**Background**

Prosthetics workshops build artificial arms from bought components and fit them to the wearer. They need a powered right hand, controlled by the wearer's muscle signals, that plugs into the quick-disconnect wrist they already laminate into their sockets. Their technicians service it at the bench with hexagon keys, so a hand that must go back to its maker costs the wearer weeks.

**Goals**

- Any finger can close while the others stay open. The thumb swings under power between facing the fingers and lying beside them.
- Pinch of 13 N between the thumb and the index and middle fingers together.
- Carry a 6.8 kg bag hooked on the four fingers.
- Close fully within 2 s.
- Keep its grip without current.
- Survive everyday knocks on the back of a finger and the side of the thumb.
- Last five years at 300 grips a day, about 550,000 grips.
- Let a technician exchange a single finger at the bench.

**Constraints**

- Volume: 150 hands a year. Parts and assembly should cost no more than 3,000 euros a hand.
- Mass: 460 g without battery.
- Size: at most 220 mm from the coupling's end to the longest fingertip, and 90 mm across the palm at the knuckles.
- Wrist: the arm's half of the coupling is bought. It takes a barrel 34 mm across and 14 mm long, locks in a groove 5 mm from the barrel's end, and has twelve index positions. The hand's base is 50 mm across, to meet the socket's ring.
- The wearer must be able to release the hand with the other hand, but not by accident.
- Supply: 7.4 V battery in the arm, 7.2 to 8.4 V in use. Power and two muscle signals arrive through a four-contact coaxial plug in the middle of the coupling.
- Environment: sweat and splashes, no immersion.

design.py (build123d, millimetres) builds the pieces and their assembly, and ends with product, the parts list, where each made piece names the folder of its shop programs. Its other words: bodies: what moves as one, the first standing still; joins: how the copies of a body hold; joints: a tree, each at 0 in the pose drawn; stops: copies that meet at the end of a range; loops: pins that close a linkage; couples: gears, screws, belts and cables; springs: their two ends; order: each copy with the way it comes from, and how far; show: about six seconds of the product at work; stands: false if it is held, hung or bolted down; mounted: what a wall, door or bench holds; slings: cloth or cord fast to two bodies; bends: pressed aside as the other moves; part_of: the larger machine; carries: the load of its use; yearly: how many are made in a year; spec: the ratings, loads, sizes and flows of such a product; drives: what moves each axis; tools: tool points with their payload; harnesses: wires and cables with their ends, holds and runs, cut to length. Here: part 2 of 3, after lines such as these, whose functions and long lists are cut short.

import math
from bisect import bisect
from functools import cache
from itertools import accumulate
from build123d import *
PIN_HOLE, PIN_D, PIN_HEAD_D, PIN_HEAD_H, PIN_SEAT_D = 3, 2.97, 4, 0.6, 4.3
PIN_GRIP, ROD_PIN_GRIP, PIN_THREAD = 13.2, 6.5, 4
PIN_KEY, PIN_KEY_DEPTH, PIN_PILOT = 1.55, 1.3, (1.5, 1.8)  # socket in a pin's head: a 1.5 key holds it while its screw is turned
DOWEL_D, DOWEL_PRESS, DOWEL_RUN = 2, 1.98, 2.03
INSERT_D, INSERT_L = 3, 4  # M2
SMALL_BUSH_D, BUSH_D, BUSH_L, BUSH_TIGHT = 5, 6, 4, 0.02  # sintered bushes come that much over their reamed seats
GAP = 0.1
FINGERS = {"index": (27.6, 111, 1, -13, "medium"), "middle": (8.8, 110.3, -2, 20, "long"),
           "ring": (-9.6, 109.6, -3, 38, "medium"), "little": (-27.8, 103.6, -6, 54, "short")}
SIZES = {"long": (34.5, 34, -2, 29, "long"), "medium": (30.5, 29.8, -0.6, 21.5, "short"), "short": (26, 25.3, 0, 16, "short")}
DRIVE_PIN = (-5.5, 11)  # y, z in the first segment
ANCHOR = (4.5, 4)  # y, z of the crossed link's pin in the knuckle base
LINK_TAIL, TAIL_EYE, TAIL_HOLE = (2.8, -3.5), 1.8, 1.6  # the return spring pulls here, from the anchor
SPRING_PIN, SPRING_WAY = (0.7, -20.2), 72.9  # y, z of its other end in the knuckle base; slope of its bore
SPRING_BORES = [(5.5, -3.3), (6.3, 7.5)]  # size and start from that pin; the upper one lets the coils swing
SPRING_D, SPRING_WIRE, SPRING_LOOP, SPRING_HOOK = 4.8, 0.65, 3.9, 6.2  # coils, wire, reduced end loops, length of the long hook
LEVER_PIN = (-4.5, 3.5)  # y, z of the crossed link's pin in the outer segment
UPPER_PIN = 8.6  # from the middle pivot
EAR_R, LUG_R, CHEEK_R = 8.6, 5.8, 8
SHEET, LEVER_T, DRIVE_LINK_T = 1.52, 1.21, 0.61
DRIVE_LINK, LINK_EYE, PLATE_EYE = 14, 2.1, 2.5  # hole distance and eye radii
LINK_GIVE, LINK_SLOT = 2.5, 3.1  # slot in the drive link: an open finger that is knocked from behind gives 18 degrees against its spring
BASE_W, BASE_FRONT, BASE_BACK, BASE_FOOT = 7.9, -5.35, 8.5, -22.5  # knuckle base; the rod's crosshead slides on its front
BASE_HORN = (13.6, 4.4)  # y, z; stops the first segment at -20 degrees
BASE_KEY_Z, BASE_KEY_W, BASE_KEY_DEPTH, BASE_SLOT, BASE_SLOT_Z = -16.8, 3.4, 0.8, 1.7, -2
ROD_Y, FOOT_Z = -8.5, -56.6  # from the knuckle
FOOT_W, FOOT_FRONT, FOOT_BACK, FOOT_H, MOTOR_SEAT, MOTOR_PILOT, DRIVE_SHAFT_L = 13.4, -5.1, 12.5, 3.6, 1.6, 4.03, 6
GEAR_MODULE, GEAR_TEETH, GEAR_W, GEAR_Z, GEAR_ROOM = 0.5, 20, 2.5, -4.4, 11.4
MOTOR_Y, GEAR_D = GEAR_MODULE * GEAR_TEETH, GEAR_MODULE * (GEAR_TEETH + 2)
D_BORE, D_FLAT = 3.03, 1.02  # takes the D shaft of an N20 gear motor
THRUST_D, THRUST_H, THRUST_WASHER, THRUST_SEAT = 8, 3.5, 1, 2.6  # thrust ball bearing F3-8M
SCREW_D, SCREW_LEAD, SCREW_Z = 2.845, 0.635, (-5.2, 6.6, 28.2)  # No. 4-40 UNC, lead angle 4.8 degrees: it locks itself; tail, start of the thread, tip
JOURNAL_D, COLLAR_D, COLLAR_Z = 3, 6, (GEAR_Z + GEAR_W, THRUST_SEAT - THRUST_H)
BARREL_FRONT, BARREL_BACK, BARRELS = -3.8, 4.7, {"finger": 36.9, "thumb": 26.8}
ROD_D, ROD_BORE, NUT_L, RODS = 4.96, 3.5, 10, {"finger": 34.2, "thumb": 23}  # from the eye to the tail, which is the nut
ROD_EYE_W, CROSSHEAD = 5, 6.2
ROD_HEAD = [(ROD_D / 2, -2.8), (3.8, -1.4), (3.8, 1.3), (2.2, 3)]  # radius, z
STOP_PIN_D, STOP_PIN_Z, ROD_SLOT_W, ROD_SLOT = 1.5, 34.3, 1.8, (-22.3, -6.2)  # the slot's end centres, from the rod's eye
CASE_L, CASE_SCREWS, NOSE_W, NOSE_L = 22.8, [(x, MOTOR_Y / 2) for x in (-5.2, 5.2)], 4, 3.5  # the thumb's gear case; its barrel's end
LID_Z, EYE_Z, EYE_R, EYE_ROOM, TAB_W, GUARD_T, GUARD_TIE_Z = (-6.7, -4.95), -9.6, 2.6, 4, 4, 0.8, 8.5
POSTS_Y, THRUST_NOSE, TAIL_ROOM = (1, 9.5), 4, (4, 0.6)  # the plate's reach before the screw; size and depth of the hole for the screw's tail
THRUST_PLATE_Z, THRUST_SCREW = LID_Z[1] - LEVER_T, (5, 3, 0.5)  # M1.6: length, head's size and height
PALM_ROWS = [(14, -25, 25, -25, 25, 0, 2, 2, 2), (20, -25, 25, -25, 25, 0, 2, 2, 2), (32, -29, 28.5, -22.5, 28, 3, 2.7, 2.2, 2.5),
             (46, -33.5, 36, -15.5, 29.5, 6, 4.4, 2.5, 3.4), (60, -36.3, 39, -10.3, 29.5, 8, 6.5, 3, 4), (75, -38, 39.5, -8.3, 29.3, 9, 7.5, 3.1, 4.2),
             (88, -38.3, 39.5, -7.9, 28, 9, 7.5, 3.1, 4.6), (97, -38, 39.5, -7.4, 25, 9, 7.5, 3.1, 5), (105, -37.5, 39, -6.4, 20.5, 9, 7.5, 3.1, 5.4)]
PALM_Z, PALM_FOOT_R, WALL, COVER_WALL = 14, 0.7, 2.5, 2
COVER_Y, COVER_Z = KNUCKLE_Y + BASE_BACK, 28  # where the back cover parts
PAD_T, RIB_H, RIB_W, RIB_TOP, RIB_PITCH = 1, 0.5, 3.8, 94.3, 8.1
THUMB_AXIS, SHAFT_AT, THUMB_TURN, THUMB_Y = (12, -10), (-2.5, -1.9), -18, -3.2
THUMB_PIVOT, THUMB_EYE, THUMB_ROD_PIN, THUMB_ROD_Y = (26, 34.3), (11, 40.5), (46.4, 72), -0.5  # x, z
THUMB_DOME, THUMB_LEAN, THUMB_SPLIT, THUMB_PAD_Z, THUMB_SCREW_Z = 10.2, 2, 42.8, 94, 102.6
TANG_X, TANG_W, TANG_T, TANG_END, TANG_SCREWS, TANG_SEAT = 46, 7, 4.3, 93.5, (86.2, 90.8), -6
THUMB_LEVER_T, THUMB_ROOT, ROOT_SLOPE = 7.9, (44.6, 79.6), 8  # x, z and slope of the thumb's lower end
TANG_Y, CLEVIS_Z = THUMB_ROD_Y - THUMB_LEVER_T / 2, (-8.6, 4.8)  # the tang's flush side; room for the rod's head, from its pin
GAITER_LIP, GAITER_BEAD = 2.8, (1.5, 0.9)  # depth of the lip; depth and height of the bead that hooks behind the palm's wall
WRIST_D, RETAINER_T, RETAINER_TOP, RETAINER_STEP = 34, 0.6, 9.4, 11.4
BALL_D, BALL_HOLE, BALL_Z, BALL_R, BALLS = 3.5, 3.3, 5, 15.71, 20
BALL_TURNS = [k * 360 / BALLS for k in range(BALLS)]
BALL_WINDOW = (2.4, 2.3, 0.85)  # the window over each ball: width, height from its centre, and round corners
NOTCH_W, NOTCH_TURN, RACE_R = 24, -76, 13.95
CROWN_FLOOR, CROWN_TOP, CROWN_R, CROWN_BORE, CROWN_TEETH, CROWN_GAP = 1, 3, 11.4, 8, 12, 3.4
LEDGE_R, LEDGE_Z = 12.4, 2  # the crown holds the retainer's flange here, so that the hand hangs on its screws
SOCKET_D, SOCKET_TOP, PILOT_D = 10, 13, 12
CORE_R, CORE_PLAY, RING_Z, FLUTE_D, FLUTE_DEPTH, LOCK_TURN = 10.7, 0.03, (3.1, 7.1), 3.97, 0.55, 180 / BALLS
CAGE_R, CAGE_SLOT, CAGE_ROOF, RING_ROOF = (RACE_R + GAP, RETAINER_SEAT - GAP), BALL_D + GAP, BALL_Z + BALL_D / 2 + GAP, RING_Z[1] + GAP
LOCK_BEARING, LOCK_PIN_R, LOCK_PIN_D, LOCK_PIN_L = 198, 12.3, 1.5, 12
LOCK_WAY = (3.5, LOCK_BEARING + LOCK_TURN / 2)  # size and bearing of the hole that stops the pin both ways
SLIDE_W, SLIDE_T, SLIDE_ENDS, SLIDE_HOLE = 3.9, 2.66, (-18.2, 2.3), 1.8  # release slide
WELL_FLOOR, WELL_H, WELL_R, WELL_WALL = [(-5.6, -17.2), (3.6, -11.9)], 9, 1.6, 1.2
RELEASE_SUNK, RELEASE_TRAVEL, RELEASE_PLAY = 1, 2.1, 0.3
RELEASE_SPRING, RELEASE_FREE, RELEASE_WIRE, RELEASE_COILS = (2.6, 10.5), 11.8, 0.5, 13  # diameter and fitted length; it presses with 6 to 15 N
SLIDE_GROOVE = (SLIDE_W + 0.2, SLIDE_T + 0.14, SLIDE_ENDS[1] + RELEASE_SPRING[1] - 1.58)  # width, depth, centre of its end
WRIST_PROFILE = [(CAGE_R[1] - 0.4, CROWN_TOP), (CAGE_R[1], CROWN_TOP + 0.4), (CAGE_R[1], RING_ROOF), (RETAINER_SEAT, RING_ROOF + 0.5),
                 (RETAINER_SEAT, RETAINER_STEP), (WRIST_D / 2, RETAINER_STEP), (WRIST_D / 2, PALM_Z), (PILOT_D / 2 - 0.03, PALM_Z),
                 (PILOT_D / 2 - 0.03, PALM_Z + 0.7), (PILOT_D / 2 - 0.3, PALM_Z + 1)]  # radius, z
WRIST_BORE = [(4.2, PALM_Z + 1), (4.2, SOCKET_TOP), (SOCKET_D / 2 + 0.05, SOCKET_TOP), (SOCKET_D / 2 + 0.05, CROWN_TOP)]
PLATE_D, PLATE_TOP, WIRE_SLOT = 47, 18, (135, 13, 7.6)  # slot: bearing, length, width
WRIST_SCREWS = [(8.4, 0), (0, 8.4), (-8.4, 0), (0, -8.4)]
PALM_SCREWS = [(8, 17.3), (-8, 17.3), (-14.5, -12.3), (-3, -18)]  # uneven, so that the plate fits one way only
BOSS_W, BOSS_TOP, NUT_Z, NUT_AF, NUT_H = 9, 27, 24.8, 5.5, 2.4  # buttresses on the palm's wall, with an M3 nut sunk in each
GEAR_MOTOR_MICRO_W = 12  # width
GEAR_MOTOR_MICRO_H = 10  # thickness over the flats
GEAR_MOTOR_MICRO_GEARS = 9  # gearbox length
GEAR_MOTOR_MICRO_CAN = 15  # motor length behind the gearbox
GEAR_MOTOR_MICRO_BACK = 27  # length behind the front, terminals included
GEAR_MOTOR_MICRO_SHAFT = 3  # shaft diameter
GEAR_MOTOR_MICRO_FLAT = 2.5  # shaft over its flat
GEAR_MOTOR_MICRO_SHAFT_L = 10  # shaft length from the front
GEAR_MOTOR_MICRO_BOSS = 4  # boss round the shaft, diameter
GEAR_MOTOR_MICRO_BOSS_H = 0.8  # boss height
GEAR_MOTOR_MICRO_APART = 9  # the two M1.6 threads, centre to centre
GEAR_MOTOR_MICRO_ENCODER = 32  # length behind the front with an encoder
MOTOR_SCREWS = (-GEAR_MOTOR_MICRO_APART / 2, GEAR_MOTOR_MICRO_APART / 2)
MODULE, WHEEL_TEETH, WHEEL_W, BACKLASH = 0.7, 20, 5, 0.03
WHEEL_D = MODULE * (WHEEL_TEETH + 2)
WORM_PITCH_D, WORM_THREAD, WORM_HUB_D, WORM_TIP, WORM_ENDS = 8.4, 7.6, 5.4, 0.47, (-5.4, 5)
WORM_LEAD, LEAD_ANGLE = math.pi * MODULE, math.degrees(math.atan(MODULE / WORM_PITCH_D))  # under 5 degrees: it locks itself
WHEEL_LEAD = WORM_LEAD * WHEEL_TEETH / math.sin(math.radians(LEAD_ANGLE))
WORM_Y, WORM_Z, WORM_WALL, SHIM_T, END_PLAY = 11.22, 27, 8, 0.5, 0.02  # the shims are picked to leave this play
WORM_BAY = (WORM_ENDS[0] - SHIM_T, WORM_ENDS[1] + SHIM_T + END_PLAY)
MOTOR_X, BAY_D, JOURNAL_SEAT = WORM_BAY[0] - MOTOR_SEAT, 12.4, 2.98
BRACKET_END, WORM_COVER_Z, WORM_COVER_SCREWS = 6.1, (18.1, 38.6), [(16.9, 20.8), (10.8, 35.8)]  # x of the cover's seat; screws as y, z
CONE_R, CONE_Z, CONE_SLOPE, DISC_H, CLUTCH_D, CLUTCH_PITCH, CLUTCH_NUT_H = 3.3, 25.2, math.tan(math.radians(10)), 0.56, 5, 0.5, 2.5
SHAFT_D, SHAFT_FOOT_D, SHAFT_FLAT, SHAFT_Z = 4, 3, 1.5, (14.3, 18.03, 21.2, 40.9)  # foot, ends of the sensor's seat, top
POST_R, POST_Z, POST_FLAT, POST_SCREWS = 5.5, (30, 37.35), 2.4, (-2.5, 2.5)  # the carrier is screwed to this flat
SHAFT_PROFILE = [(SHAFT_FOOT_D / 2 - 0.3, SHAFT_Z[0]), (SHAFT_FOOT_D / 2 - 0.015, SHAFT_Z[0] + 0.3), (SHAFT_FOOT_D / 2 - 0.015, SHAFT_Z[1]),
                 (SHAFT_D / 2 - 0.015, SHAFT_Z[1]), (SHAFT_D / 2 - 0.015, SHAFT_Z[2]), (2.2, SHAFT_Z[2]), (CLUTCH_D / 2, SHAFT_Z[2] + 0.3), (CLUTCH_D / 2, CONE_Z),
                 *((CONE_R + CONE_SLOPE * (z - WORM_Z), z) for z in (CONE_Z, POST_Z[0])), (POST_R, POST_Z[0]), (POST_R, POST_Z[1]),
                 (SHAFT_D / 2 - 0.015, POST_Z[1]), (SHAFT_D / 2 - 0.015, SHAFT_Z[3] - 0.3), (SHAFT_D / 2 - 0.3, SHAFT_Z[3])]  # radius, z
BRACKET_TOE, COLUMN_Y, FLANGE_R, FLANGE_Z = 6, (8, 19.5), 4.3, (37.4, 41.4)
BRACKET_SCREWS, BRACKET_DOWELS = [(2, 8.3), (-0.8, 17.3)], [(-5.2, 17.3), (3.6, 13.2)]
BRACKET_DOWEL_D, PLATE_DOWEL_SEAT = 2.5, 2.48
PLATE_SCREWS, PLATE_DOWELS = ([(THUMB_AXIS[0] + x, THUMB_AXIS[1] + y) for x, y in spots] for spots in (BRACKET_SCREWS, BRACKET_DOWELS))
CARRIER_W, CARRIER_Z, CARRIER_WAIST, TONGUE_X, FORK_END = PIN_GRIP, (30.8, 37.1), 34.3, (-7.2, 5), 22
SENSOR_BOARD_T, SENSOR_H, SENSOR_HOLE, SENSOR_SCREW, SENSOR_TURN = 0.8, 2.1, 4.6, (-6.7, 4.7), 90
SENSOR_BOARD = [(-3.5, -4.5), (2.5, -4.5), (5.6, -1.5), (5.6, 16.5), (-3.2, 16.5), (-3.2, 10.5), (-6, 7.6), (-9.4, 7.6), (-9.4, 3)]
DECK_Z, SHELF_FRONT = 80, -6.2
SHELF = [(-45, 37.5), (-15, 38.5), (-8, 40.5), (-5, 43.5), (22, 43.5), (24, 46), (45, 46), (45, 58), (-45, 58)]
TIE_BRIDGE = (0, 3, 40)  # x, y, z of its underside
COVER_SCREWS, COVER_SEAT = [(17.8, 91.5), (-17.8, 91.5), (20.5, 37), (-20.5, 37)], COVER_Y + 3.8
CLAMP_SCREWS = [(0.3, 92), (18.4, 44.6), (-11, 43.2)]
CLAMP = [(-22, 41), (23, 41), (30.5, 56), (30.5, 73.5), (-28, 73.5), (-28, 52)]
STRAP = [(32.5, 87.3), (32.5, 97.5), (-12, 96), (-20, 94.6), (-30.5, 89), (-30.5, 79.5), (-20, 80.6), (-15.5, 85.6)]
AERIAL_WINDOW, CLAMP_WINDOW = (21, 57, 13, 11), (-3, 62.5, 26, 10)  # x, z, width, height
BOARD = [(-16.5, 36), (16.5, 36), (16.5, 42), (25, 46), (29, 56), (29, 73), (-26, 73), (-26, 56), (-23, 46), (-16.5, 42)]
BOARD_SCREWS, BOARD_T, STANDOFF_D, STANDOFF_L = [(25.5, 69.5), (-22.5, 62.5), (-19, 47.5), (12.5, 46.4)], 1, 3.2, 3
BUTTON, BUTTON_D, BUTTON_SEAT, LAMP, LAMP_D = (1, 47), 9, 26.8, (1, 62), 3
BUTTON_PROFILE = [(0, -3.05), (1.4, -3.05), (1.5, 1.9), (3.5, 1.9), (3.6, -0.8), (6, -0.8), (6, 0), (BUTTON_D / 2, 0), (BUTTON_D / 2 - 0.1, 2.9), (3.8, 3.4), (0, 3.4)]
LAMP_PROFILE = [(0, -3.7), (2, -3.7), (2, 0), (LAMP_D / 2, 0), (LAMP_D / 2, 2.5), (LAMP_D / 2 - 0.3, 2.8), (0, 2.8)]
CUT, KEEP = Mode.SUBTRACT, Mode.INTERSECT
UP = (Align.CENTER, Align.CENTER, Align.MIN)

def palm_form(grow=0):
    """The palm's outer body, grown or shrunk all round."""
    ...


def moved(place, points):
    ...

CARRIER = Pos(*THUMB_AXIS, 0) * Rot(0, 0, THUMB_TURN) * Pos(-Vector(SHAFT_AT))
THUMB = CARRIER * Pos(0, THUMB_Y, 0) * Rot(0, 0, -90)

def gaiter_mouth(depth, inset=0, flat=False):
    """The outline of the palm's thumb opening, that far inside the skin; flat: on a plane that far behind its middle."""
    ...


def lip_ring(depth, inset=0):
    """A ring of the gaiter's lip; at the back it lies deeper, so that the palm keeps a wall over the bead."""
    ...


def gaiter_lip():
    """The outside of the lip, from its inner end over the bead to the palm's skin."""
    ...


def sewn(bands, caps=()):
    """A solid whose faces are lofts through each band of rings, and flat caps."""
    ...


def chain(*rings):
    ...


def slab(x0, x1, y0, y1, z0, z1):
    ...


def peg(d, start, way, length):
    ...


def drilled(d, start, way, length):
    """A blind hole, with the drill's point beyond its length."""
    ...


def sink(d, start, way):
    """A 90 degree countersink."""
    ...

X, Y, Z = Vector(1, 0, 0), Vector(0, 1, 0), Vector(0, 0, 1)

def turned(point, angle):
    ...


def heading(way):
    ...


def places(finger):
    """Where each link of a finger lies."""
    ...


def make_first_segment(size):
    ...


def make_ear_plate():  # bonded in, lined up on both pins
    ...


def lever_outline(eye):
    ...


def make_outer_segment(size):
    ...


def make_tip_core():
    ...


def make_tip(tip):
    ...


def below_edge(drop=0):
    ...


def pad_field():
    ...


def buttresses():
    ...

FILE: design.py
def make_palm_body():
    opening = [gaiter_mouth(-24, 0, True), *gaiter_lip()[2::-1], lip_ring(GAITER_LIP + 0.3), gaiter_mouth(7), gaiter_mouth(16, 9, True)]
    with BuildPart() as frame:  # what stands inside the shell
        add(slab(-45, 45, -20, 40, DECK_Z, 110))
        with BuildSketch(Plane.XZ.offset(-SHELF_FRONT)):
            Polygon(*SHELF, align=None)
        extrude(amount=40, dir=Y)
        for x, z in COVER_SCREWS[2:]:
            add([peg(7, (x, COVER_Y - 6.3, z), Y, 20), slab(*sorted((x, 2 * x)), COVER_Y - 6.3, 40, z - 3, z + 3)])
        add([peg(INSERT_D + 2.8, (x, COVER_Y - 6.3, z), Y, 20) for x, z in CLAMP_SCREWS[1:]])
        add([buttresses(), release_well(WELL_WALL)])
    with BuildPart() as room:
        add(palm_form(-WALL))
        add(frame.part, mode=CUT)
    with BuildPart() as window:
        add(sewn(chain(*opening), [opening[0], opening[-1]]))
        add(slab(-45, 34.4, SHELF_FRONT - 0.01, 5, SHELF[3][1] - 0.5, SHELF[-1][1] + 0.5), mode=CUT)
        add(slab(-45, 31.5, 5, 40, SHELF[3][1] - 0.5, SHELF[-1][1] + 0.5), mode=CUT)
    with BuildPart() as recess:
        add(pad_field())
        add(palm_form(-PAD_T), mode=CUT)
    with BuildPart() as palm:
        add(palm_form())
        fillet(palm.faces().sort_by(Axis.Z)[0].edges(), PALM_FOOT_R)
        for finger in FINGERS:
            add(places(finger)["base"] * finger_seat(), mode=CUT)
        add(below_edge(), mode=KEEP)
        add(slab(-50, 50, COVER_Y, 50, COVER_Z, 120), mode=CUT)
        add(peg(PLATE_D + 0.3, (0, 0, 0), Z, PLATE_TOP), mode=CUT)
        for cutter in (room, window, recess):
            add(cutter.part, mode=CUT)
        add(peg(WHEEL_D + 0.8, (*THUMB_AXIS, PLATE_TOP - 1), Z, 14), mode=CUT)  # lets the worm wheel pass
        add(Pos(*THUMB_AXIS) * peg(6, (MOTOR_X - GEAR_MOTOR_MICRO_BACK + 2.2, WORM_Y, PLATE_TOP - 1), Z, 12), mode=CUT)  # and the motor's terminals
        add(release_well(), mode=CUT)
        with BuildSketch(Plane(TIE_BRIDGE, Y, X)):  # takes the tie of the thumb's lead
            Polygon((-3.5, 0), (3.5, 0), (3.5, 4), (1.7, 4), (1.7, 1.8), (-1.7, 1.8), (-1.7, 4), (-3.5, 4), align=None)
        extrude(amount=1.2, both=True)
        with BuildSketch(Plane.XY.offset(NUT_Z)):
            for at in PALM_SCREWS:
                with Locations(at):
                    RegularPolygon(NUT_AF / 2 + GAP, 6, major_radius=False, rotation=heading(Vector(at)) + 30)
        extrude(amount=2 * NUT_H + 0.4, mode=CUT)
        add([peg(3.4, (*at, 0), Z, NUT_Z + 1) for at in PALM_SCREWS], mode=CUT)
        add([peg(INSERT_D + GAP, (x, COVER_Y, z), -Y, INSERT_L + 1) for x, z in COVER_SCREWS + CLAMP_SCREWS], mode=CUT)  # with room for the glue
    return palm.part


@cache
def finger_seat():
    """The room of one finger module, open to the back: keyed slot, motor pocket, and the pocket that covers its gears."""
    half, front, wide = BASE_W / 2 + GAP, ROD_Y + BARREL_FRONT, FOOT_W / 2 + GAP
    with BuildPart() as seat:
        with BuildSketch(Plane.YZ):
            Polygon((ROD_Y + FOOT_FRONT, FOOT_Z + FOOT_H + GAP), (20, FOOT_Z), (20, 0), (front - 3.2, 0), (front, -13), (front, FOOT_Z + FOOT_H + 4.4), align=None)
        extrude(amount=half, both=True)
        for side in (1, -1):  # rails for the knuckle base's keyways
            add(slab(*sorted((side * (half - BASE_KEY_DEPTH), side * 6)), BASE_FRONT, 20,
                     BASE_KEY_Z - BASE_KEY_W / 2 + GAP, BASE_KEY_Z + BASE_KEY_W / 2 - GAP), mode=CUT)
        with BuildSketch(Plane.YZ):  # the first segment's ears swing here
            with Locations((9, 0)):
                SlotCenterToCenter(22, 2 * EAR_R + 2.4)
        extrude(amount=8.5, both=True)
        with Locations((0, ROD_Y, FOOT_Z)):
            add(slab(-wide, wide, BARREL_BACK - 0.3, 30, 0, BASE_FOOT - FOOT_Z))
            add(slab(-wide, wide, FOOT_FRONT, 30, -GAP, FOOT_H + GAP))
        with BuildSketch(Plane.XY.offset(FOOT_Z)):  # its floor stays clear of the thrust plate's screws
            with Locations((0, ROD_Y - GEAR_D / 2 - 0.3 + 20)):
                SlotOverall(40, 2 * wide, rotation=90)
        extrude(amount=THRUST_PLATE_Z - THRUST_SCREW[2] - 0.25)
    return seat.part


def make_back_cover():
    with BuildPart() as room:
        add(palm_form(-COVER_WALL))
        add(below_edge(COVER_WALL), mode=KEEP)
        for k, (x, z) in enumerate(COVER_SCREWS):  # the upper bosses bear on the knuckle strap
            add(peg(6.6, (x, COVER_Y + (SHEET if k < 2 else -1), z), Y, 20), mode=CUT)
        add([peg(BUTTON_D + 4, (BUTTON[0], BUTTON_SEAT, BUTTON[1]), Y, 9), peg(5.4, (LAMP[0], BUTTON_SEAT, LAMP[1]), Y, 9)], mode=CUT)
    with BuildPart() as cover:
        add(palm_form())
        add(below_edge(), mode=KEEP)
        add(slab(-50, 50, COVER_Y, 50, COVER_Z + 0.2, 120), mode=KEEP)
        add(room.part, mode=CUT)
        for x, z in COVER_SCREWS:
            add([peg(2.4, (x, 0, z), Y, 40), peg(4.3, (x, COVER_SEAT, z), Y, 20)], mode=CUT)
        add([peg(BUTTON_D + 0.3, (BUTTON[0], 0, BUTTON[1]), Y, 40), peg(LAMP_D + GAP, (LAMP[0], 0, LAMP[1]), Y, 40)], mode=CUT)
    return cover.part


def turned_part(profile):
    with BuildPart() as part:
        with BuildSketch(Plane.XZ):
            Polygon(*profile, align=None)
        revolve(axis=Axis.Z)
    return part.part


def make_button():
    return turned_part(BUTTON_PROFILE)


def make_light_guide():
    return turned_part(LAMP_PROFILE)


def base_screws():
    return [(p.X, p.Z) for p in (moved(places(finger)["base"], [(0, 0, BASE_KEY_Z)])[0] for finger in FINGERS)]


def make_actuator_clamp():  # keeps the feet of the four finger drives in the palm and carries the board; its x and y are the hand's x and z
    with BuildPart() as clamp:
        with BuildSketch() as flat:
            Polygon(*CLAMP, align=None)
            fillet(flat.vertices(), 2)
            for x, z, width, height in (AERIAL_WINDOW, CLAMP_WINDOW):
                with Locations((x, z)):
                    RectangleRounded(width, height, 2, mode=CUT)
            with Locations(*CLAMP_SCREWS[1:]):
                Circle(1.2, mode=CUT)
            with Locations(*BOARD_SCREWS):
                Circle(STANDOFF_D / 2, mode=CUT)
        extrude(amount=SHEET, dir=Z)
    return clamp.part


def make_knuckle_strap():  # ties the knuckle bases together; with it and the clamp off, a finger slides out backward with its drive
    with BuildPart() as strap:
        with BuildSketch() as flat:
            Polygon(*STRAP, align=None)
            fillet(flat.vertices(), 2)
            with Locations(*base_screws(), *COVER_SCREWS[:2], CLAMP_SCREWS[0]):
                Circle(1.2, mode=CUT)
        extrude(amount=SHEET, dir=Z)
    return strap.part


def make_control_board():  # its x is the hand's -x, its y the hand's z
    with BuildPart() as board:
        with BuildSketch():
            Polygon(*[(-x, z) for x, z in BOARD[::-1]], align=None)
            with Locations(*[(-x, z) for x, z in BOARD_SCREWS]):
                Circle(1.1, mode=CUT)
        extrude(amount=BOARD_T, dir=Z)
    return board.part


# ---------------------------------------------------------------- finger mechanism

def drive_bores(length):
    """What a drive's frame is bored for: rod and bush, thrust bearing, the motor's boss and its screws."""
    return [peg(SMALL_BUSH_D, (0, 0, 0), Z, length + 2), peg(THRUST_D + GAP, (0, 0, 0), Z, THRUST_SEAT), peg(MOTOR_PILOT, (0, MOTOR_Y, 0), Z, MOTOR_SEAT),
            *(peg(1.8, (x, MOTOR_Y, 0), Z, MOTOR_SEAT) for x in MOTOR_SCREWS)]


def gear_rooms():
    """What a drive's frame leaves free under its foot, for the gears and the heads of the motor's screws."""
    return [peg(GEAR_ROOM, (0, y, 0), -Z, 6) for y in (0, MOTOR_Y)] + [peg(3.2, (x, MOTOR_Y, 0), -Z, 6) for x in MOTOR_SCREWS]


SPRING_BORE = Pos(0, *SPRING_PIN) * Rot(SPRING_WAY - 90, 0, 0)


def base_blank():
    front, back, toe, heel = (ROD_Y + y for y in (BARREL_FRONT, BARREL_BACK, FOOT_FRONT, FOOT_BACK))
    sole, seat, top = FOOT_Z + LID_Z[1], FOOT_Z + MOTOR_SEAT, FOOT_Z + BARRELS["finger"]
    with BuildPart() as base:
        with BuildSketch(Plane.YZ) as side:
            corners = {(back + 1, BASE_FOOT): 1.2, (BASE_BACK, BASE_FOOT): 0.5, (BASE_BACK, -7): 1.2, (BASE_HORN[0], 1): 3, BASE_HORN: 1, (5, 7.3): 4,
                       (-3.6, 3.8): 4.4, (BASE_FRONT, -2.5): 4, (BASE_FRONT, top): 1.2}
            Polygon((front, top), (front, FOOT_Z + FOOT_H + 4), (toe, FOOT_Z + FOOT_H), (toe, sole), (heel, sole), (heel, seat), (back, seat),
                    (back, BASE_FOOT - 5), (back + 1, BASE_FOOT - 2), *corners, align=None)
            for corner, radius in corners.items():
                fillet(side.vertices().sort_by_distance((*corner, 0))[0], radius)
        extrude(amount=FOOT_W / 2, both=True)
    return base.part


def make_knuckle_base():
    """Knuckle and frame of the finger's drive in one, so that the drive's pull stays in metal."""
    with BuildPart() as base:
        add(base_blank())
        add(slab(-BASE_SLOT / 2, BASE_SLOT / 2, -10, 15, BASE_SLOT_Z, 10), mode=CUT)
        for side in (1, -1):  # flanks and keyways
            add(slab(*sorted((side * BASE_W / 2, side * 7)), -20, 20, FOOT_Z + FOOT_H, 10), mode=CUT)
            add(slab(*sorted((side * (BASE_W / 2 - BASE_KEY_DEPTH), side * 6)), -10, 10, BASE_KEY_Z - BASE_KEY_W / 2, BASE_KEY_Z + BASE_KEY_W / 2), mode=CUT)
        add([peg(PIN_HOLE, (-5, 0, 0), X, 10), *(peg(DOWEL_PRESS, (-5, *at), X, 10) for at in (ANCHOR, SPRING_PIN))], mode=CUT)
        add([SPRING_BORE * drilled(size, (0, 0, 33), -Z, 33 - start) for size, start in SPRING_BORES], mode=CUT)
        add(peg(2, (0, BASE_BACK, BASE_KEY_Z), -Y, 5), mode=CUT)
        add(slab(-MOTOR_PILOT / 2, MOTOR_PILOT / 2, ROD_Y + MOTOR_Y, 10, FOOT_Z, FOOT_Z + MOTOR_SEAT), mode=CUT)  # the motor slides in from the back
        with Locations((0, ROD_Y, FOOT_Z)):
            add([slab(-8, 8, *span, -6, 0) for span in ((-8, POSTS_Y[0]), (POSTS_Y[1], 15))], mode=CUT)  # leaves the thrust plate's posts
            for bore in drive_bores(BARRELS["finger"]) + gear_rooms():
                add(bore, mode=CUT)
            add([peg(1.6, (*at, THRUST_PLATE_Z), Z, THRUST_SCREW[0] + 0.6) for at in CASE_SCREWS], mode=CUT)
            add(peg(STOP_PIN_D, (-5, 0, STOP_PIN_Z), X, 10), mode=CUT)
    return base.part


def make_thrust_plate():
    (front, back), half = POSTS_Y, FOOT_W / 2
    with BuildPart() as plate:
        with BuildSketch() as flat:
            Polygon((-half, back), (-half, front), (-half / 2, -THRUST_NOSE), (half / 2, -THRUST_NOSE), (half, front), (half, back), align=None)
            fillet(flat.vertices(), 0.5)
            Circle(TAIL_ROOM[0] / 2, mode=CUT)
            with Locations(*CASE_SCREWS):
                Circle(0.85, mode=CUT)
        extrude(amount=LEVER_T, dir=Z)
    return plate.part


def make_crossed_link(size):
    length = SIZES[size][1]
    with BuildPart() as link:
        with BuildSketch():
            with Locations((0, length / 2)):
                SlotCenterToCenter(length, 2 * LINK_EYE, rotation=90)
            with Locations((-4.6, -3), (4.4, length - 4.6)):  # clears the two pivots when the finger is open
                Circle(3, mode=CUT)
            SlotCenterPoint(Vector(LINK_TAIL) / 2, LINK_TAIL, 2 * TAIL_EYE)
            with Locations(LINK_TAIL):
                Circle(TAIL_HOLE / 2, mode=CUT)
            with Locations((0, 0), (0, length)):
                Circle(DOWEL_RUN / 2, mode=CUT)
        extrude(amount=SHEET)
    return link.part


def make_lever_plate():
    with BuildPart() as lever:
        with BuildSketch():
            add(lever_outline(PLATE_EYE))
            with Locations((0, 0), (0, UPPER_PIN)):
                Circle(PIN_HOLE / 2, mode=CUT)
            with Locations(LEVER_PIN):
                Circle(DOWEL_PRESS / 2, mode=CUT)
        extrude(amount=LEVER_T)
    return lever.part


def make_drive_link():
    with BuildPart() as link:
        with BuildSketch():
            with Locations((0, DRIVE_LINK / 2)):
                SlotCenterToCenter(DRIVE_LINK, 2 * PLATE_EYE, rotation=90)
            Circle(PIN_HOLE / 2, mode=CUT)
            with Locations((0, DRIVE_LINK - LINK_GIVE / 2)):
                SlotOverall(LINK_GIVE + PIN_HOLE, LINK_SLOT, rotation=90, mode=CUT)
        extrude(amount=DRIVE_LINK_T)
    return link.part


def make_pin(grip):
    """A pin with a socket head, tapped M2 at its tip for the screw that keeps it."""
    with BuildPart() as pin:
        add(turned_part([(0, PIN_HEAD_H), (0, -grip), (PIN_D / 2 - 0.15, -grip), (PIN_D / 2, 0.3 - grip), (PIN_D / 2, 0), (PIN_HEAD_D / 2, 0),
                         (PIN_HEAD_D / 2, PIN_HEAD_H)]))
        add([peg(2, (0, 0, -grip), Z, PIN_THREAD), peg(1.6, (0, 0, -grip), Z, PIN_THREAD + 1)], mode=CUT)
        add(drilled(PIN_PILOT[0], (0, 0, PIN_HEAD_H), -Z, PIN_PILOT[1]), mode=CUT)
        with BuildSketch(Plane.XY.offset(PIN_HEAD_H)):
            RegularPolygon(PIN_KEY / 2, 6, major_radius=False)
        extrude(amount=-PIN_KEY_DEPTH, mode=CUT)
    return pin.part


def make_return_spring(length):
    loop, wire, top = (SPRING_LOOP - SPRING_WIRE) / 2, SPRING_WIRE / 2, length - SPRING_HOOK
    low, high = loop - wire - DOWEL_D / 2, length - TAIL_HOLE / 2 + wire + 0.23 - loop
    with BuildPart() as spring:
        add(Pos(0, 0, loop) * make_sleeve(SPRING_D - 2 * SPRING_WIRE, SPRING_D, top - loop))
        add(Solid.make_torus(loop, wire - 0.01, Plane((0, 0, low), z_dir=X)))
        add(peg(SPRING_WIRE - 0.06, (0, loop, low), Z, loop + wire))
        with BuildLine(Plane.XZ) as hook:
            Line((loop, top - SPRING_WIRE), (loop, high))
            CenterArc((0, high), loop, 0, 180)
        with BuildSketch(Plane((loop, 0, top - SPRING_WIRE))):
            Circle(wire - 0.01)
        sweep(path=hook.wire())
    return spring.part


# ---------------------------------------------------------------- screw drive

def flatted(d, flat, start, length):
    """A D section along z, with its flat toward +y."""
    return peg(d, (0, 0, start), Z, length) - slab(-d, d, flat, d, start - 1, start + length + 1)

def gear_outline(module, count, helix=0):
    pitch = module * count / 2 / math.cos(math.radians(helix))
    base, root = pitch * math.cos(math.radians(20)), pitch - 1.25 * module
    radii = (base, pitch, module * (count + 2) / 2)

    def flank(r, side, tooth):
        involute = lambda at: math.tan(math.acos(min(base / at, 1))) - math.acos(min(base / at, 1))
        half = math.pi / 2 / count - BACKLASH / 2 / pitch + involute(pitch) - involute(r)
        return turned((r, 0), side * math.degrees(half) + tooth * 360 / count)

    with BuildSketch() as teeth:
        with BuildLine():
            for k in range(count):
                for side in (1, -1):
                    ThreePointArc(*[flank(r, side, k) for r in radii])
                Line(flank(radii[2], -1, k), flank(radii[2], 1, k))
                Polyline(flank(base, 1, k), flank(root, 1, k), flank(root, -1, k + 1), flank(base, -1, k + 1))
        make_face()
    return teeth.sketch.face()


def make_drive_gear():
    teeth = gear_outline(GEAR_MODULE, GEAR_TEETH)
    with BuildPart() as gear:
        extrude(teeth, amount=GEAR_W, dir=Z)
        add(flatted(D_BORE, D_FLAT, -1, 5), mode=CUT)
    return gear.part


def screw_profile():
    """Radius and z of the lead screw from its tip: thread, journal, collar, seat of the gear."""
    (tail, start, tip), (low, high), r, journal, crest = SCREW_Z, COLLAR_Z, JOURNAL_D / 2, JOURNAL_D / 2 - 0.015, SCREW_D / 2 - 0.015
    return [(crest - 0.35, tip), (crest, tip - 0.35), (crest, start), (journal, start - 0.4), (journal, high), (COLLAR_D / 2, high), (COLLAR_D / 2, low),
            (r, low), (r, tail + 0.2), (r - 0.2, tail)]


def make_lead_screw():
    with BuildPart() as screw:
        add(turned_part([(0, SCREW_Z[0]), *screw_profile()[::-1], (0, SCREW_Z[2])]))
        add(slab(-2, 2, D_FLAT - 0.02, 2, SCREW_Z[0] - 1, COLLAR_Z[0]), mode=CUT)
    return screw.part


def make_rod(kind):
    tail = -RODS[kind]
    with BuildPart() as rod:
        add(turned_part([(SCREW_D / 2, tail), (ROD_D / 2 - 0.3, tail), (ROD_D / 2, tail + 0.3), *ROD_HEAD, (ROD_BORE / 2, ROD_HEAD[-1][1]),
                         (ROD_BORE / 2, tail + NUT_L + 0.1), (SCREW_D / 2, tail + NUT_L)]))
        Box(ROD_EYE_W, CROSSHEAD, 80, mode=KEEP)
        add(peg(PIN_HOLE, (-4, 0, 0), X, 8), mode=CUT)
        if kind == "finger":
            with BuildSketch(Plane.YZ):  # for the stop pin
                SlotCenterPoint((0, sum(ROD_SLOT) / 2), (0, ROD_SLOT[0]), ROD_SLOT_W)
            extrude(amount=ROD_D, both=True, mode=CUT)
    return rod.part


def make_thumb_drive_case():
    end = BARRELS["thumb"]
    with BuildPart() as case:
        with BuildSketch(Plane((0, MOTOR_Y / 2, LID_Z[1]))):
            SlotOverall(CASE_L, FOOT_W, rotation=90)
        extrude(amount=MOTOR_SEAT - LID_Z[1])
        add([flatted(-2 * FOOT_FRONT, BARREL_BACK, 0, FOOT_H + 1), peg(-2 * BARREL_FRONT, (0, 0, 0), Z, end)])
        add([slab(-5, 5, *sorted((side * NOSE_W / 2, side * 5)), end - NOSE_L, end) for side in (1, -1)], mode=CUT)
        add([peg(1.6, (*at, LID_Z[1]), Z, MOTOR_SEAT - LID_Z[1]) for at in CASE_SCREWS], mode=CUT)
        for bore in drive_bores(end) + gear_rooms():
            add(bore, mode=CUT)
    return case.part


def make_thumb_drive_lid():
    """Covers the gears, backs the screw's shim and carries the drive's rear eye."""
    with BuildPart() as lid:
        with BuildSketch(Plane((0, MOTOR_Y / 2, LID_Z[0]))):
            SlotOverall(CASE_L, FOOT_W, rotation=90)
        extrude(amount=LID_Z[1] - LID_Z[0])
        with BuildSketch(Plane.XY.offset(LID_Z[0])):
            RectangleRounded(2 * EYE_R, TAB_W, 0.5)
        extrude(amount=EYE_Z - EYE_R - LID_Z[0])
        add([peg(PIN_HOLE, (0, -5, EYE_Z), Y, 10), *(peg(1.7, (*at, 0), -Z, 10) for at in CASE_SCREWS)], mode=CUT)
        add(peg(TAIL_ROOM[0], (0, 0, LID_Z[1]), -Z, TAIL_ROOM[1]), mode=CUT)
    return lid.part


def make_motor_guard():
    """Keeps the gaiter, and what the hand holds, off the open gearbox and the encoder of the thumb's motor."""
    width, depth = GEAR_MOTOR_MICRO_W + 0.3, GEAR_MOTOR_MICRO_H + 0.3
    box, end = GEAR_MOTOR_MICRO_BACK + 0.3, GEAR_MOTOR_MICRO_ENCODER + 0.4
    with BuildPart() as guard:
        with BuildSketch():
            RectangleRounded(width + 2 * GUARD_T, depth + 2 * GUARD_T, 1.1)
        extrude(amount=box + GUARD_T)
        Cylinder(4.2 + GUARD_T, end + GUARD_T, align=UP)
        fillet(guard.edges().group_by(Axis.Z)[-1], GUARD_T)
        Box(width, depth, box, align=UP, mode=CUT)
        Cylinder(4.2, end, align=UP, mode=CUT)
        add(slab(-8, 8, -8, -depth / 2, 0, end), mode=CUT)  # open toward the barrel and the lever
        add(slab(width / 2, 8, -3.2, 3.2, box - 2.2, box + GUARD_T), mode=CUT)  # way out for the lead
        with Locations((width / 2 + GUARD_T, -2.3, GUARD_TIE_Z)):  # bridge for the lead's tie
            Box(2.2, 2, 5.6, align=(Align.MIN, Align.CENTER, Align.CENTER))
            Box(1.2, 2, 3, align=(Align.MIN, Align.CENTER, Align.CENTER), mode=CUT)
    return guard.part


# ---------------------------------------------------------------- thumb mechanism

TANG_ROOT = Pos(THUMB_ROOT[0], 0, THUMB_ROOT[1] - 0.3) * Rot(0, ROOT_SLOPE, 0)


def make_thumb_lever():
    (x, z), pz, inner, outer = THUMB_PIVOT, THUMB_ROD_PIN[1], TANG_X - TANG_W / 2, TANG_X + TANG_W / 2
    with BuildPart() as lever:
        with BuildSketch(Plane.XZ.offset(-THUMB_ROD_Y)) as side:
            corners = {(44, 52): 8, (outer, 67): 8, (outer, TANG_END): 1, (inner, TANG_END): 1, (inner, pz): 6, (inner + 1, 65): 6, (38.6, 55): 6}
            Polygon((x + 2.25, z - 2.25), *corners, (x - 2.5, z + 1.9), align=None)
            for corner, radius in corners.items():
                fillet(side.vertices().sort_by_distance((*corner, 0))[0], radius)
            with Locations(THUMB_PIVOT):
                Circle(3.2)
            with Locations(THUMB_PIVOT, THUMB_ROD_PIN):
                Circle(PIN_HOLE / 2, mode=CUT)
            with Locations(*[(TANG_X, at) for at in TANG_SCREWS]):
                Circle(1, mode=CUT)
        extrude(amount=THUMB_LEVER_T / 2, both=True)
        add(TANG_ROOT * slab(-12, 12, TANG_Y + TANG_T, 10, 0, 30), mode=CUT)  # leaves the tang
        with BuildSketch(Plane.YZ.offset(outer + 1)):  # clevis for the rod's head
            with Locations((THUMB_ROD_Y, pz + sum(CLEVIS_Z) / 2)):
                RectangleRounded(ROD_EYE_W + GAP, CLEVIS_Z[1] - CLEVIS_Z[0], 1.6)
        extrude(amount=-12, mode=CUT)
    return lever.part


def make_thumb_carrier():
    (px, pz), (ex, ez), (low, high), waist, (tip, neck) = THUMB_PIVOT, THUMB_EYE, CARRIER_Z, CARRIER_WAIST, TONGUE_X
    with BuildPart() as carrier:
        with BuildSketch(Plane.XZ.offset(-THUMB_ROD_Y)) as side:
            corners = {(tip, low): 2, (ex, low): 40, (px + 2.9, pz - 2.6): 2.8, (px + 2.9, pz + 2.8): 2.7, (px - 2, pz + 2.8): 2.7, (px - 3.6, waist): 1.6,
                       (ex + EYE_R - 1.8, waist): 1.6, (ex + EYE_R + 0.5, ez + EYE_R): 2.4, (ex - EYE_R, ez + EYE_R): 2.3, (ex - EYE_R, high): 2.1, (tip, high): 2}
            Polygon(*corners, align=None)
            for corner, radius in corners.items():
                fillet(side.vertices().sort_by_distance((*corner, 0))[0], radius)
        extrude(amount=CARRIER_W / 2, both=True)
        add(slab(tip - 1, neck, SHAFT_AT[1] - POST_FLAT, 10, 0, 50), mode=CUT)  # leaves the tongue that lies on the shaft's flat
        add(slab(neck - 1, ex + 5, THUMB_ROD_Y - TAB_W / 2 - GAP, THUMB_ROD_Y + TAB_W / 2 + GAP, ez - EYE_ROOM, 50), mode=CUT)
        add(slab(FORK_END, px + 5, THUMB_ROD_Y - (THUMB_LEVER_T + GAP) / 2, THUMB_ROD_Y + (THUMB_LEVER_T + GAP) / 2, 0, 50), mode=CUT)
        add([peg(2.6, (SHAFT_AT[0] + x, 0, (low + high) / 2), -Y, 10) for x in POST_SCREWS], mode=CUT)
        add([peg(PIN_HOLE, (x, -10, z), Y, 20) for x, z in (THUMB_PIVOT, THUMB_EYE)], mode=CUT)
    return carrier.part


def make_thumb_bracket():
    """Upper bearing of the thumb shaft, motor mount and worm housing; its origin lies on the rotation axis."""
    front, back = COLUMN_Y
    with BuildPart() as bracket:
        add([slab(MOTOR_X, BRACKET_END, BRACKET_TOE, back, PLATE_TOP, WORM_Z - BAY_D / 2), slab(MOTOR_X, BRACKET_END, front, back, PLATE_TOP, FLANGE_Z[1])])
        with BuildSketch(Plane.XY.offset(FLANGE_Z[0])):
            Circle(FLANGE_R)
            Polygon((MOTOR_X, front), turned((FLANGE_R, 0), 200), turned((FLANGE_R, 0), -12), (BRACKET_END, front), align=None)
        extrude(amount=BUSH_L)
        add([peg(BUSH_D, (0, 0, 30), Z, 20), peg(MOTOR_PILOT, (0, WORM_Y, WORM_Z), -X, 10), peg(BAY_D, (WORM_BAY[0], WORM_Y, WORM_Z), X, 20)], mode=CUT)
        add([peg(1.8, (0, WORM_Y, WORM_Z + z), -X, 10) for z in MOTOR_SCREWS], mode=CUT)
        add([peg(2, (BRACKET_END, *at), -X, 3.8) for at in WORM_COVER_SCREWS], mode=CUT)
        add([peg(2.5, (*at, PLATE_TOP), Z, 5) for at in BRACKET_SCREWS], mode=CUT)
        add([peg(BRACKET_DOWEL_D, (*at, PLATE_TOP), Z, 4) for at in BRACKET_DOWELS], mode=CUT)
    return bracket.part


def make_worm_cover():
    """Closes the worm's bay once the motor is screwed on; its spigot centres the worm's journal."""
    with BuildPart() as cover:
        with BuildSketch(Plane.YZ.offset(BRACKET_END)):
            with Locations((sum(COLUMN_Y) / 2, sum(WORM_COVER_Z) / 2)):
                RectangleRounded(COLUMN_Y[1] - COLUMN_Y[0], WORM_COVER_Z[1] - WORM_COVER_Z[0], 2)
        extrude(amount=WORM_WALL - BRACKET_END)
        add(peg(BAY_D - 0.03, (WORM_BAY[1], WORM_Y, WORM_Z), X, 1))
        add(slab(0, 10, *COLUMN_Y, 0, 50), mode=KEEP)
        add(peg(JOURNAL_SEAT, (0, WORM_Y, WORM_Z), X, 10), mode=CUT)
        for at in WORM_COVER_SCREWS:
            add([peg(2.2, (0, *at), X, 10), sink(4.5, (WORM_WALL, *at), -X)], mode=CUT)
    return cover.part


def make_thumb_shaft():
    with BuildPart() as shaft:
        add(turned_part([(0, SHAFT_Z[0]), *SHAFT_PROFILE, (0, SHAFT_Z[3])]))
        add([slab(-3, 3, SHAFT_FLAT - 0.01, 3, 0, SHAFT_Z[2]), slab(-6, 6, POST_FLAT, 6, CARRIER_Z[0], 60)], mode=CUT)
        add([peg(2.5, (x, -8, sum(CARRIER_Z) / 2), Y, 16) for x in POST_SCREWS], mode=CUT)
    return shaft.part


def make_worm_wheel():
    twist = 360 * WHEEL_W / WHEEL_LEAD
    teeth = Pos(0, 0, -WHEEL_W / 2) * Rot(0, 0, -twist / 2) * gear_outline(MODULE, WHEEL_TEETH, LEAD_ANGLE)
    flare = CONE_SLOPE * WHEEL_W
    with BuildPart() as wheel:
        add(Solid.extrude_linear_with_rotation(teeth, (0, 0, 0), (0, 0, WHEEL_W), twist))
        Cone(CONE_R - flare, CONE_R + flare, 2 * WHEEL_W, mode=CUT)
    return wheel.part


def make_worm():
    tip, root = WORM_PITCH_D / 2 + MODULE, WORM_PITCH_D / 2 - 1.25 * MODULE
    half = lambda r: WORM_TIP / 2 + (r - root) * math.tan(math.radians(20))
    with BuildPart() as groove:
        with BuildSketch(Plane.XZ):
            Polygon((root, -half(root)), (tip + 0.2, -half(tip + 0.2)), (tip + 0.2, half(tip + 0.2)), (root, half(root)), align=None)
        sweep(path=Edge.make_helix(WORM_LEAD, WORM_LEAD, tip), is_frenet=True)
    with BuildPart() as worm:
        add(Rot(0, 0, 90) * peg(2 * tip, (0, 0, -WORM_THREAD / 2), Z, WORM_THREAD))
        for k in range(-3, 3):
            add(Pos(0, 0, k * WORM_LEAD) * groove.part, mode=CUT)
        add(peg(WORM_HUB_D, (0, 0, WORM_ENDS[0]), Z, WORM_ENDS[1] - WORM_ENDS[0]))
        add([flatted(D_BORE, D_FLAT, -10, 20), peg(D_BORE, (0, 0, MOTOR_X + GEAR_MOTOR_MICRO_SHAFT_L), Z, 10)], mode=CUT)
    return worm.part


def make_gear_motor_micro_motor(encoder=False):
    end = -GEAR_MOTOR_MICRO_GEARS - GEAR_MOTOR_MICRO_CAN
    top = Align.CENTER, Align.CENTER, Align.MAX
    with BuildPart() as motor:
        Box(GEAR_MOTOR_MICRO_W, GEAR_MOTOR_MICRO_H, 1.5, align=top)  # front plate
        with Locations((0, 0, -GEAR_MOTOR_MICRO_GEARS + 1)):
            Box(GEAR_MOTOR_MICRO_W, GEAR_MOTOR_MICRO_H, 1, align=top)
        with Locations((GEAR_MOTOR_MICRO_W / 2 - 1.1, 1.1 - GEAR_MOTOR_MICRO_H / 2, -0.5), (1.1 - GEAR_MOTOR_MICRO_W / 2, GEAR_MOTOR_MICRO_H / 2 - 1.1, -0.5)):
            Cylinder(1, GEAR_MOTOR_MICRO_GEARS - 1, align=top)  # posts between the plates
        with Locations((-1.8, -1.8, 0.8 - GEAR_MOTOR_MICRO_GEARS)):
            Cylinder(2.9, 3.2, align=(Align.CENTER, Align.CENTER, Align.MIN))  # a middle gear
        Cylinder(GEAR_MOTOR_MICRO_BOSS / 2, GEAR_MOTOR_MICRO_BOSS_H, align=(Align.CENTER, Align.CENTER, Align.MIN))
        Cylinder(GEAR_MOTOR_MICRO_SHAFT / 2 + 0.03, 4, mode=Mode.SUBTRACT)
        with Locations((-GEAR_MOTOR_MICRO_APART / 2, 0, 0), (GEAR_MOTOR_MICRO_APART / 2, 0, 0)):
            Cylinder(0.8, 4, mode=Mode.SUBTRACT)
        with BuildSketch(Plane.XY.offset(-GEAR_MOTOR_MICRO_GEARS)):
            Circle(GEAR_MOTOR_MICRO_W / 2)
            Rectangle(GEAR_MOTOR_MICRO_W + 1, GEAR_MOTOR_MICRO_H, mode=Mode.INTERSECT)
        extrude(amount=-GEAR_MOTOR_MICRO_CAN)
        with Locations((0, 0, end)):
            Cylinder(2.5, 1, align=top)  # rear bearing
        with Locations((-4, 0, end), (4, 0, end)):
            Box(0.4, 1.8, 3, align=top)  # terminals
        if encoder:
            with Locations((0, 0, end - 2)):
                Box(GEAR_MOTOR_MICRO_W, GEAR_MOTOR_MICRO_H, 1, align=top)
                Cylinder(0.5, 4, align=top)
            with Locations((0, 0, -GEAR_MOTOR_MICRO_ENCODER)):
                Cylinder(3.8, 3, align=(Align.CENTER, Align.CENTER, Align.MIN))  # magnet on the motor's rear shaft
    return motor.part


def make_gear_motor_micro_shaft(length=GEAR_MOTOR_MICRO_SHAFT_L):
    with BuildPart() as shaft:
        with Locations((0, 0, -4.5)):
            Cylinder(GEAR_MOTOR_MICRO_SHAFT / 2, length + 4.5, align=(Align.CENTER, Align.CENTER, Align.MIN))
        with Locations((0, GEAR_MOTOR_MICRO_FLAT - GEAR_MOTOR_MICRO_SHAFT / 2, GEAR_MOTOR_MICRO_BOSS_H + 0.2)):
            Box(GEAR_MOTOR_MICRO_SHAFT, GEAR_MOTOR_MICRO_SHAFT, length, align=(Align.CENTER, Align.MIN, Align.MIN), mode=Mode.SUBTRACT)
        with BuildSketch(Plane.XY.offset(-4.5)):
            Circle(3.3)
            with PolarLocations(3.5, 22):
                Rectangle(0.9, 0.5)  # teeth of the last gear
        extrude(amount=2.8)
    return shaft.part


def make_sensor_board():
    with BuildPart() as board:
        with BuildSketch():
            Polygon(*SENSOR_BOARD, align=None)
            Circle(SENSOR_HOLE / 2, mode=CUT)
            with Locations(SENSOR_SCREW):
                Circle(1.1, mode=CUT)
        extrude(amount=SENSOR_BOARD_T)
    return board.part


def make_angle_sensor():
    with BuildPart() as sensor:
        add([peg(11, (0, 0, 0), Z, SENSOR_H), slab(-4, 4, 0, 6.5, 0, SENSOR_H)])
        add(peg(6.06, (0, 0, 0), Z, SENSOR_H), mode=CUT)
    return sensor.part


def make_angle_sensor_rotor():
    with BuildPart() as rotor:
        add(peg(6, (0, 0, 0), Z, SENSOR_H))
        add(flatted(SHAFT_D, SHAFT_FLAT, -1, 5), mode=CUT)
    return rotor.part


# ---------------------------------------------------------------- wrist

RELEASE = Rot(0, 0, LOCK_BEARING) * Pos(LOCK_PIN_R, 0, PALM_Z)
SENSOR_THREAD = Vector(THUMB_AXIS) + turned(SENSOR_SCREW, SENSOR_TURN)


def release_groove():
    width, depth, end = SLIDE_GROOVE
    with BuildPart() as groove:
        with BuildSketch(Plane(RELEASE)):
            with Locations((0, end - 20)):
                SlotCenterToCenter(40, width, rotation=90)
        extrude(amount=depth, both=True)
    return groove.part


def release_well(grow=0):
    """The room of the release button in wrist plate and palm, grown or shrunk all round."""
    with BuildPart() as well:
        with BuildSketch(Plane(RELEASE).offset(-1)) as plan:
            Polygon(*WELL_FLOOR[::-1], *[(x, y - 12) for x, y in WELL_FLOOR], align=None)
            fillet(plan.vertices(), WELL_R)
            if grow:
                offset(amount=grow)
        extrude(amount=1 + WELL_H + grow, dir=Z)
    return well.part


def make_wrist_plate():
    with BuildPart() as plate:
        add(peg(PLATE_D, (0, 0, PALM_Z), Z, PLATE_TOP - PALM_Z))
        with BuildSketch():
            Circle(PILOT_D / 2)
            with Locations(turned((WIRE_SLOT[1] / 2, 0), WIRE_SLOT[0])):
                SlotCenterToCenter(*WIRE_SLOT[1:], rotation=WIRE_SLOT[0])
            with Locations(THUMB_AXIS):
                Circle(BUSH_D / 2)
            with Locations(*PLATE_DOWELS):
                Circle(PLATE_DOWEL_SEAT / 2)
            with Locations(SENSOR_THREAD):
                Circle(1)
            with Locations(*WRIST_SCREWS):
                Circle(1.25)
        extrude(amount=PLATE_TOP, mode=CUT)
        add([release_groove(), release_well()], mode=CUT)
        for d, spots in ((3, PALM_SCREWS), (2.5, PLATE_SCREWS)):
            for at in spots:
                add([peg(d + 0.3, (*at, 0), Z, PLATE_TOP), sink(2.24 * d, (*at, PALM_Z), Z)], mode=CUT)
    return plate.part


def make_wrist_body():
    core = CORE_R - CORE_PLAY
    with BuildPart() as body:
        add(turned_part(WRIST_PROFILE + WRIST_BORE))
        add(turned_part([(core - 0.4, CROWN_TOP), (CAGE_R[0], CROWN_TOP), (CAGE_R[0], RING_ROOF), (core, RING_ROOF), (core, CROWN_TOP + 0.4)]), mode=CUT)
        with BuildSketch():  # the cage's slots, outside the lock ring's groove
            with PolarLocations(BALL_R, BALLS):
                Rectangle(5, CAGE_SLOT)
        extrude(amount=CAGE_ROOF, mode=CUT)
        add([peg(2.8, (*at, 0), Z, 20) for at in WRIST_SCREWS], mode=CUT)
        add(peg(LOCK_WAY[0], turned((LOCK_PIN_R, 0), LOCK_WAY[1]), Z, 20), mode=CUT)
    return body.part


def lock_flutes():
    return [turned((RACE_R - FLUTE_DEPTH + FLUTE_D / 2, 0), a - LOCK_TURN) for a in BALL_TURNS]


def make_lock_ring():
    low, high = RING_Z
    with BuildPart() as ring:
        add(turned_part([(CORE_R, low), (RACE_R - 0.3, low), (RACE_R, low + 0.3), (RACE_R, high), (CORE_R, high)]))
        add([peg(FLUTE_D, at, Z, 10) for at in lock_flutes()], mode=CUT)
        add(peg(LOCK_PIN_D, turned((LOCK_PIN_R, 0), LOCK_BEARING), Z, 10), mode=CUT)
    return ring.part


def make_release_slide():  # pressed in at the back of the wrist, it turns the lock ring while the hand is plugged in or pulled off
    with BuildPart() as slide:
        with BuildSketch():
            with Locations((0, sum(SLIDE_ENDS) / 2)):
                RectangleRounded(SLIDE_W, SLIDE_ENDS[1] - SLIDE_ENDS[0], 0.6)
            Circle(SLIDE_HOLE / 2, mode=CUT)
        extrude(amount=SLIDE_T)
    return slide.part


def make_release_button():  # bonded on the slide's end
    with BuildPart() as button:
        add(Pos(0, RELEASE_PLAY - RELEASE_TRAVEL) * RELEASE.inverse() * release_well(-RELEASE_PLAY))
        add(peg(2 * (PALM_ROWS[0][2] - RELEASE_SUNK), (-LOCK_PIN_R, 0, 0), Z, WELL_H), mode=KEEP)
        add(slab(-(SLIDE_W + GAP) / 2, (SLIDE_W + GAP) / 2, SLIDE_ENDS[0], 0, 0, SLIDE_T + GAP / 2), mode=CUT)
    return button.part


def make_release_spring():
    return make_sleeve(RELEASE_SPRING[0] - 2 * RELEASE_WIRE, *RELEASE_SPRING)


def make_ball_retainer():
    outer, inner, (width, height, corner) = WRIST_D / 2, WRIST_D / 2 - RETAINER_T, BALL_WINDOW
    with BuildPart() as retainer:
        add(turned_part([(RACE_R + GAP, 0), (outer - 0.5, 0), (outer, 0.5), (outer, RETAINER_STEP), (inner, RETAINER_STEP), (inner, CROWN_TOP),
                         (LEDGE_R + GAP, CROWN_TOP), (LEDGE_R + GAP, LEDGE_Z), (RACE_R + GAP, LEDGE_Z)]))
        with BuildSketch(Plane.XY.offset(RETAINER_TOP)):  # notches for the socket's release ring
            Rectangle(40, NOTCH_W, rotation=NOTCH_TURN)
        extrude(amount=5, mode=CUT)
        add([peg(BALL_HOLE, turned((RACE_R + 0.5, 0, BALL_Z), a), turned((1, 0), a), 4) for a in BALL_TURNS], mode=CUT)
        with BuildSketch(*[Plane(turned((inner, 0, BALL_Z), a), Z, turned((1, 0), a)) for a in BALL_TURNS]):
            RectangleRounded(height, width, corner, align=(Align.MIN, Align.CENTER))
        extrude(amount=1, both=True, mode=CUT)
    return retainer.part


def make_wrist_crown():  # indexes the hand in the socket's half of the coupling
    with BuildPart() as crown:
        add(turned_part([(CROWN_BORE / 2, CROWN_FLOOR), (CROWN_R, CROWN_FLOOR), (CROWN_R, 0), (RACE_R, 0), (RACE_R, LEDGE_Z), (LEDGE_R, LEDGE_Z),
                         (LEDGE_R, CROWN_TOP), (CROWN_BORE / 2, CROWN_TOP)]))
        with BuildSketch():
            with PolarLocations(RACE_R - 1.5, CROWN_TEETH):
                Rectangle(6, CROWN_GAP)
        extrude(amount=CROWN_FLOOR, mode=CUT)
        for at in WRIST_SCREWS:
            add([peg(2.8, (*at, 0), Z, 5), sink(5.6, (*at, CROWN_FLOOR), Z)], mode=CUT)
    return crown.part


def make_coaxial_socket():  # takes the socket's four-contact coaxial plug
    with BuildPart() as socket:
        add([peg(SOCKET_D, (0, 0, CROWN_TOP), Z, SOCKET_TOP - CROWN_TOP), peg(8, (0, 0, SOCKET_TOP), Z, 2.4)])
        add([peg(7, (0, 0, 0), Z, 8), peg(4.5, (0, 0, 0), Z, 12)], mode=CUT)
        add(Rot(0, 0, WIRE_SLOT[0]) * slab(-1, 0, -3.7, 3.7, SOCKET_TOP, PLATE_TOP - 0.8))  # solder lugs
    return socket.part


# ---------------------------------------------------------------- standard parts

def make_screw(d, length, head, height, key):
    """height 0: countersunk."""
    with BuildPart() as screw:
        add([peg(d, (0, 0, 0), -Z, length), peg(head, (0, 0, 0), Z, height) if height else sink(head, (0, 0, 0), -Z)])
        with BuildSketch(Plane.XY.offset(height)):
            RegularPolygon(key / 2, 6, major_radius=False)
        extrude(amount=-0.55 * d, mode=CUT)
    return screw.part


def make_sleeve(bore, d, length):
    with BuildPart() as sleeve:
        with BuildSketch():
            Circle(d / 2)
            Circle(bore / 2, mode=CUT)
        extrude(amount=length)
    return sleeve.part


def make_dowel(d, length):
    with BuildPart() as dowel:
        Cylinder(d / 2, length, align=UP)
        chamfer(dowel.edges().filter_by(GeomType.CIRCLE), d / 10)
    return dowel.part


def make_nut(d, across, height):
    with BuildPart() as nut:
        with BuildSketch():
            RegularPolygon(across / 2, 6, major_radius=False)
            Circle(d / 2, mode=CUT)
        extrude(amount=height)
    return nut.part


def make_disc_spring():  # DIN 2093 A 10, as pressed
    return turned_part([(2.6, 0), (5, DISC_H - 0.5), (5, DISC_H), (2.6, 0.5)])


def make_ball():
    with BuildPart() as ball:
        Sphere(BALL_D / 2)
    return ball.part


# ---------------------------------------------------------------- assembly

def facing(at, way):
    return Plane(at, z_dir=way).location


def sideways(x):
    """Lays a flat piece in a finger's side plane, from x onward."""
    return Plane.YZ.offset(x).location


def each(link, *sizes):
    return [places(finger)[link] for finger, row in FINGERS.items() if row[4] in (sizes or SIZES)]


THUMB_STROKE = Vector(THUMB_ROD_PIN) - Vector(THUMB_EYE)
THUMB_DRIVE = CARRIER * Pos(THUMB_EYE[0], THUMB_ROD_Y, THUMB_EYE[1]) * Rot(0, 90 - heading(THUMB_STROKE), 0) * Rot(0, 0, 180) * Pos(0, 0, -EYE_Z)
THUMB_TIP = THUMB * Pos(0, THUMB_SPLIT, THUMB_SCREW_Z)
THUMB_PIN = CARRIER * Pos(THUMB_ROD_PIN[0], THUMB_ROD_Y, THUMB_ROD_PIN[1]) * Rot(0, 0, -90)
BRACKET = Pos(*THUMB_AXIS, 0)
SHAFT = BRACKET * Rot(0, 0, THUMB_TURN + 180)
SENSOR = BRACKET * Pos(0, 0, PLATE_TOP) * Rot(0, 0, SENSOR_TURN)
WORM = BRACKET * Plane((0, WORM_Y, WORM_Z), -Y, X).location
DRIVES = each("screw") + [THUMB_DRIVE]
MOTORS = [p * Pos(0, MOTOR_Y, MOTOR_SEAT) * Rot(0, 180, 0) for p in DRIVES] + [WORM * Pos(0, 0, MOTOR_X) * Rot(0, 0, 90)]
HALF_TOOTH = 180 / GEAR_TEETH
# Pivot pins lie along x of these places: four in each finger, then two in the thumb carrier
PIVOTS = [p for f in map(places, FINGERS) for p in (f["first"], f["first"] * Pos(0, *DRIVE_PIN), f["outer"], f["outer"] * Pos(0, 0, UPPER_PIN))]
PIVOTS += [CARRIER * Pos(x, THUMB_ROD_Y, z) * Rot(0, 0, turn) for (x, z), turn in ((THUMB_PIVOT, 90), (THUMB_EYE, -90))]
PINS = [(p, PIN_GRIP) for p in PIVOTS] + [(p, ROD_PIN_GRIP) for p in each("rod")] + [(THUMB_PIN, THUMB_LEVER_T)]

if __name__ == "__main__":
    first = {size: make_first_segment(size) for size in SIZES}
    outer = {size: make_outer_segment(size) for size in SIZES}
    link = {size: make_crossed_link(size) for size in SIZES}
    base, lever, drive, core, short_tip = make_knuckle_base(), make_lever_plate(), make_drive_link(), make_tip_core(), make_tip("short")
    rod, pivot_pin, rod_pin, gear, lead_screw = make_rod("finger"), make_pin(PIN_GRIP), make_pin(ROD_PIN_GRIP), make_drive_gear(), make_lead_screw()
    drive_motor, drive_shaft = make_gear_motor_micro_motor(True), make_gear_motor_micro_shaft(DRIVE_SHAFT_L)

    thrust_race, thrust_washer = make_sleeve(JOURNAL_D + 0.2, THRUST_D, THRUST_H - THRUST_WASHER), make_sleeve(JOURNAL_D, THRUST_D - 0.2, THRUST_WASHER)
    ear_plate, thrust_plate, thrust_screw, stop_pin = make_ear_plate(), make_thrust_plate(), make_screw(1.6, *THRUST_SCREW, 0.9), make_sleeve(0.9, STOP_PIN_D, 8)
    low_head = {length: make_screw(2, length, PIN_HEAD_D, PIN_HEAD_H, 1.3) for length in (3, 4, 5, 8)}
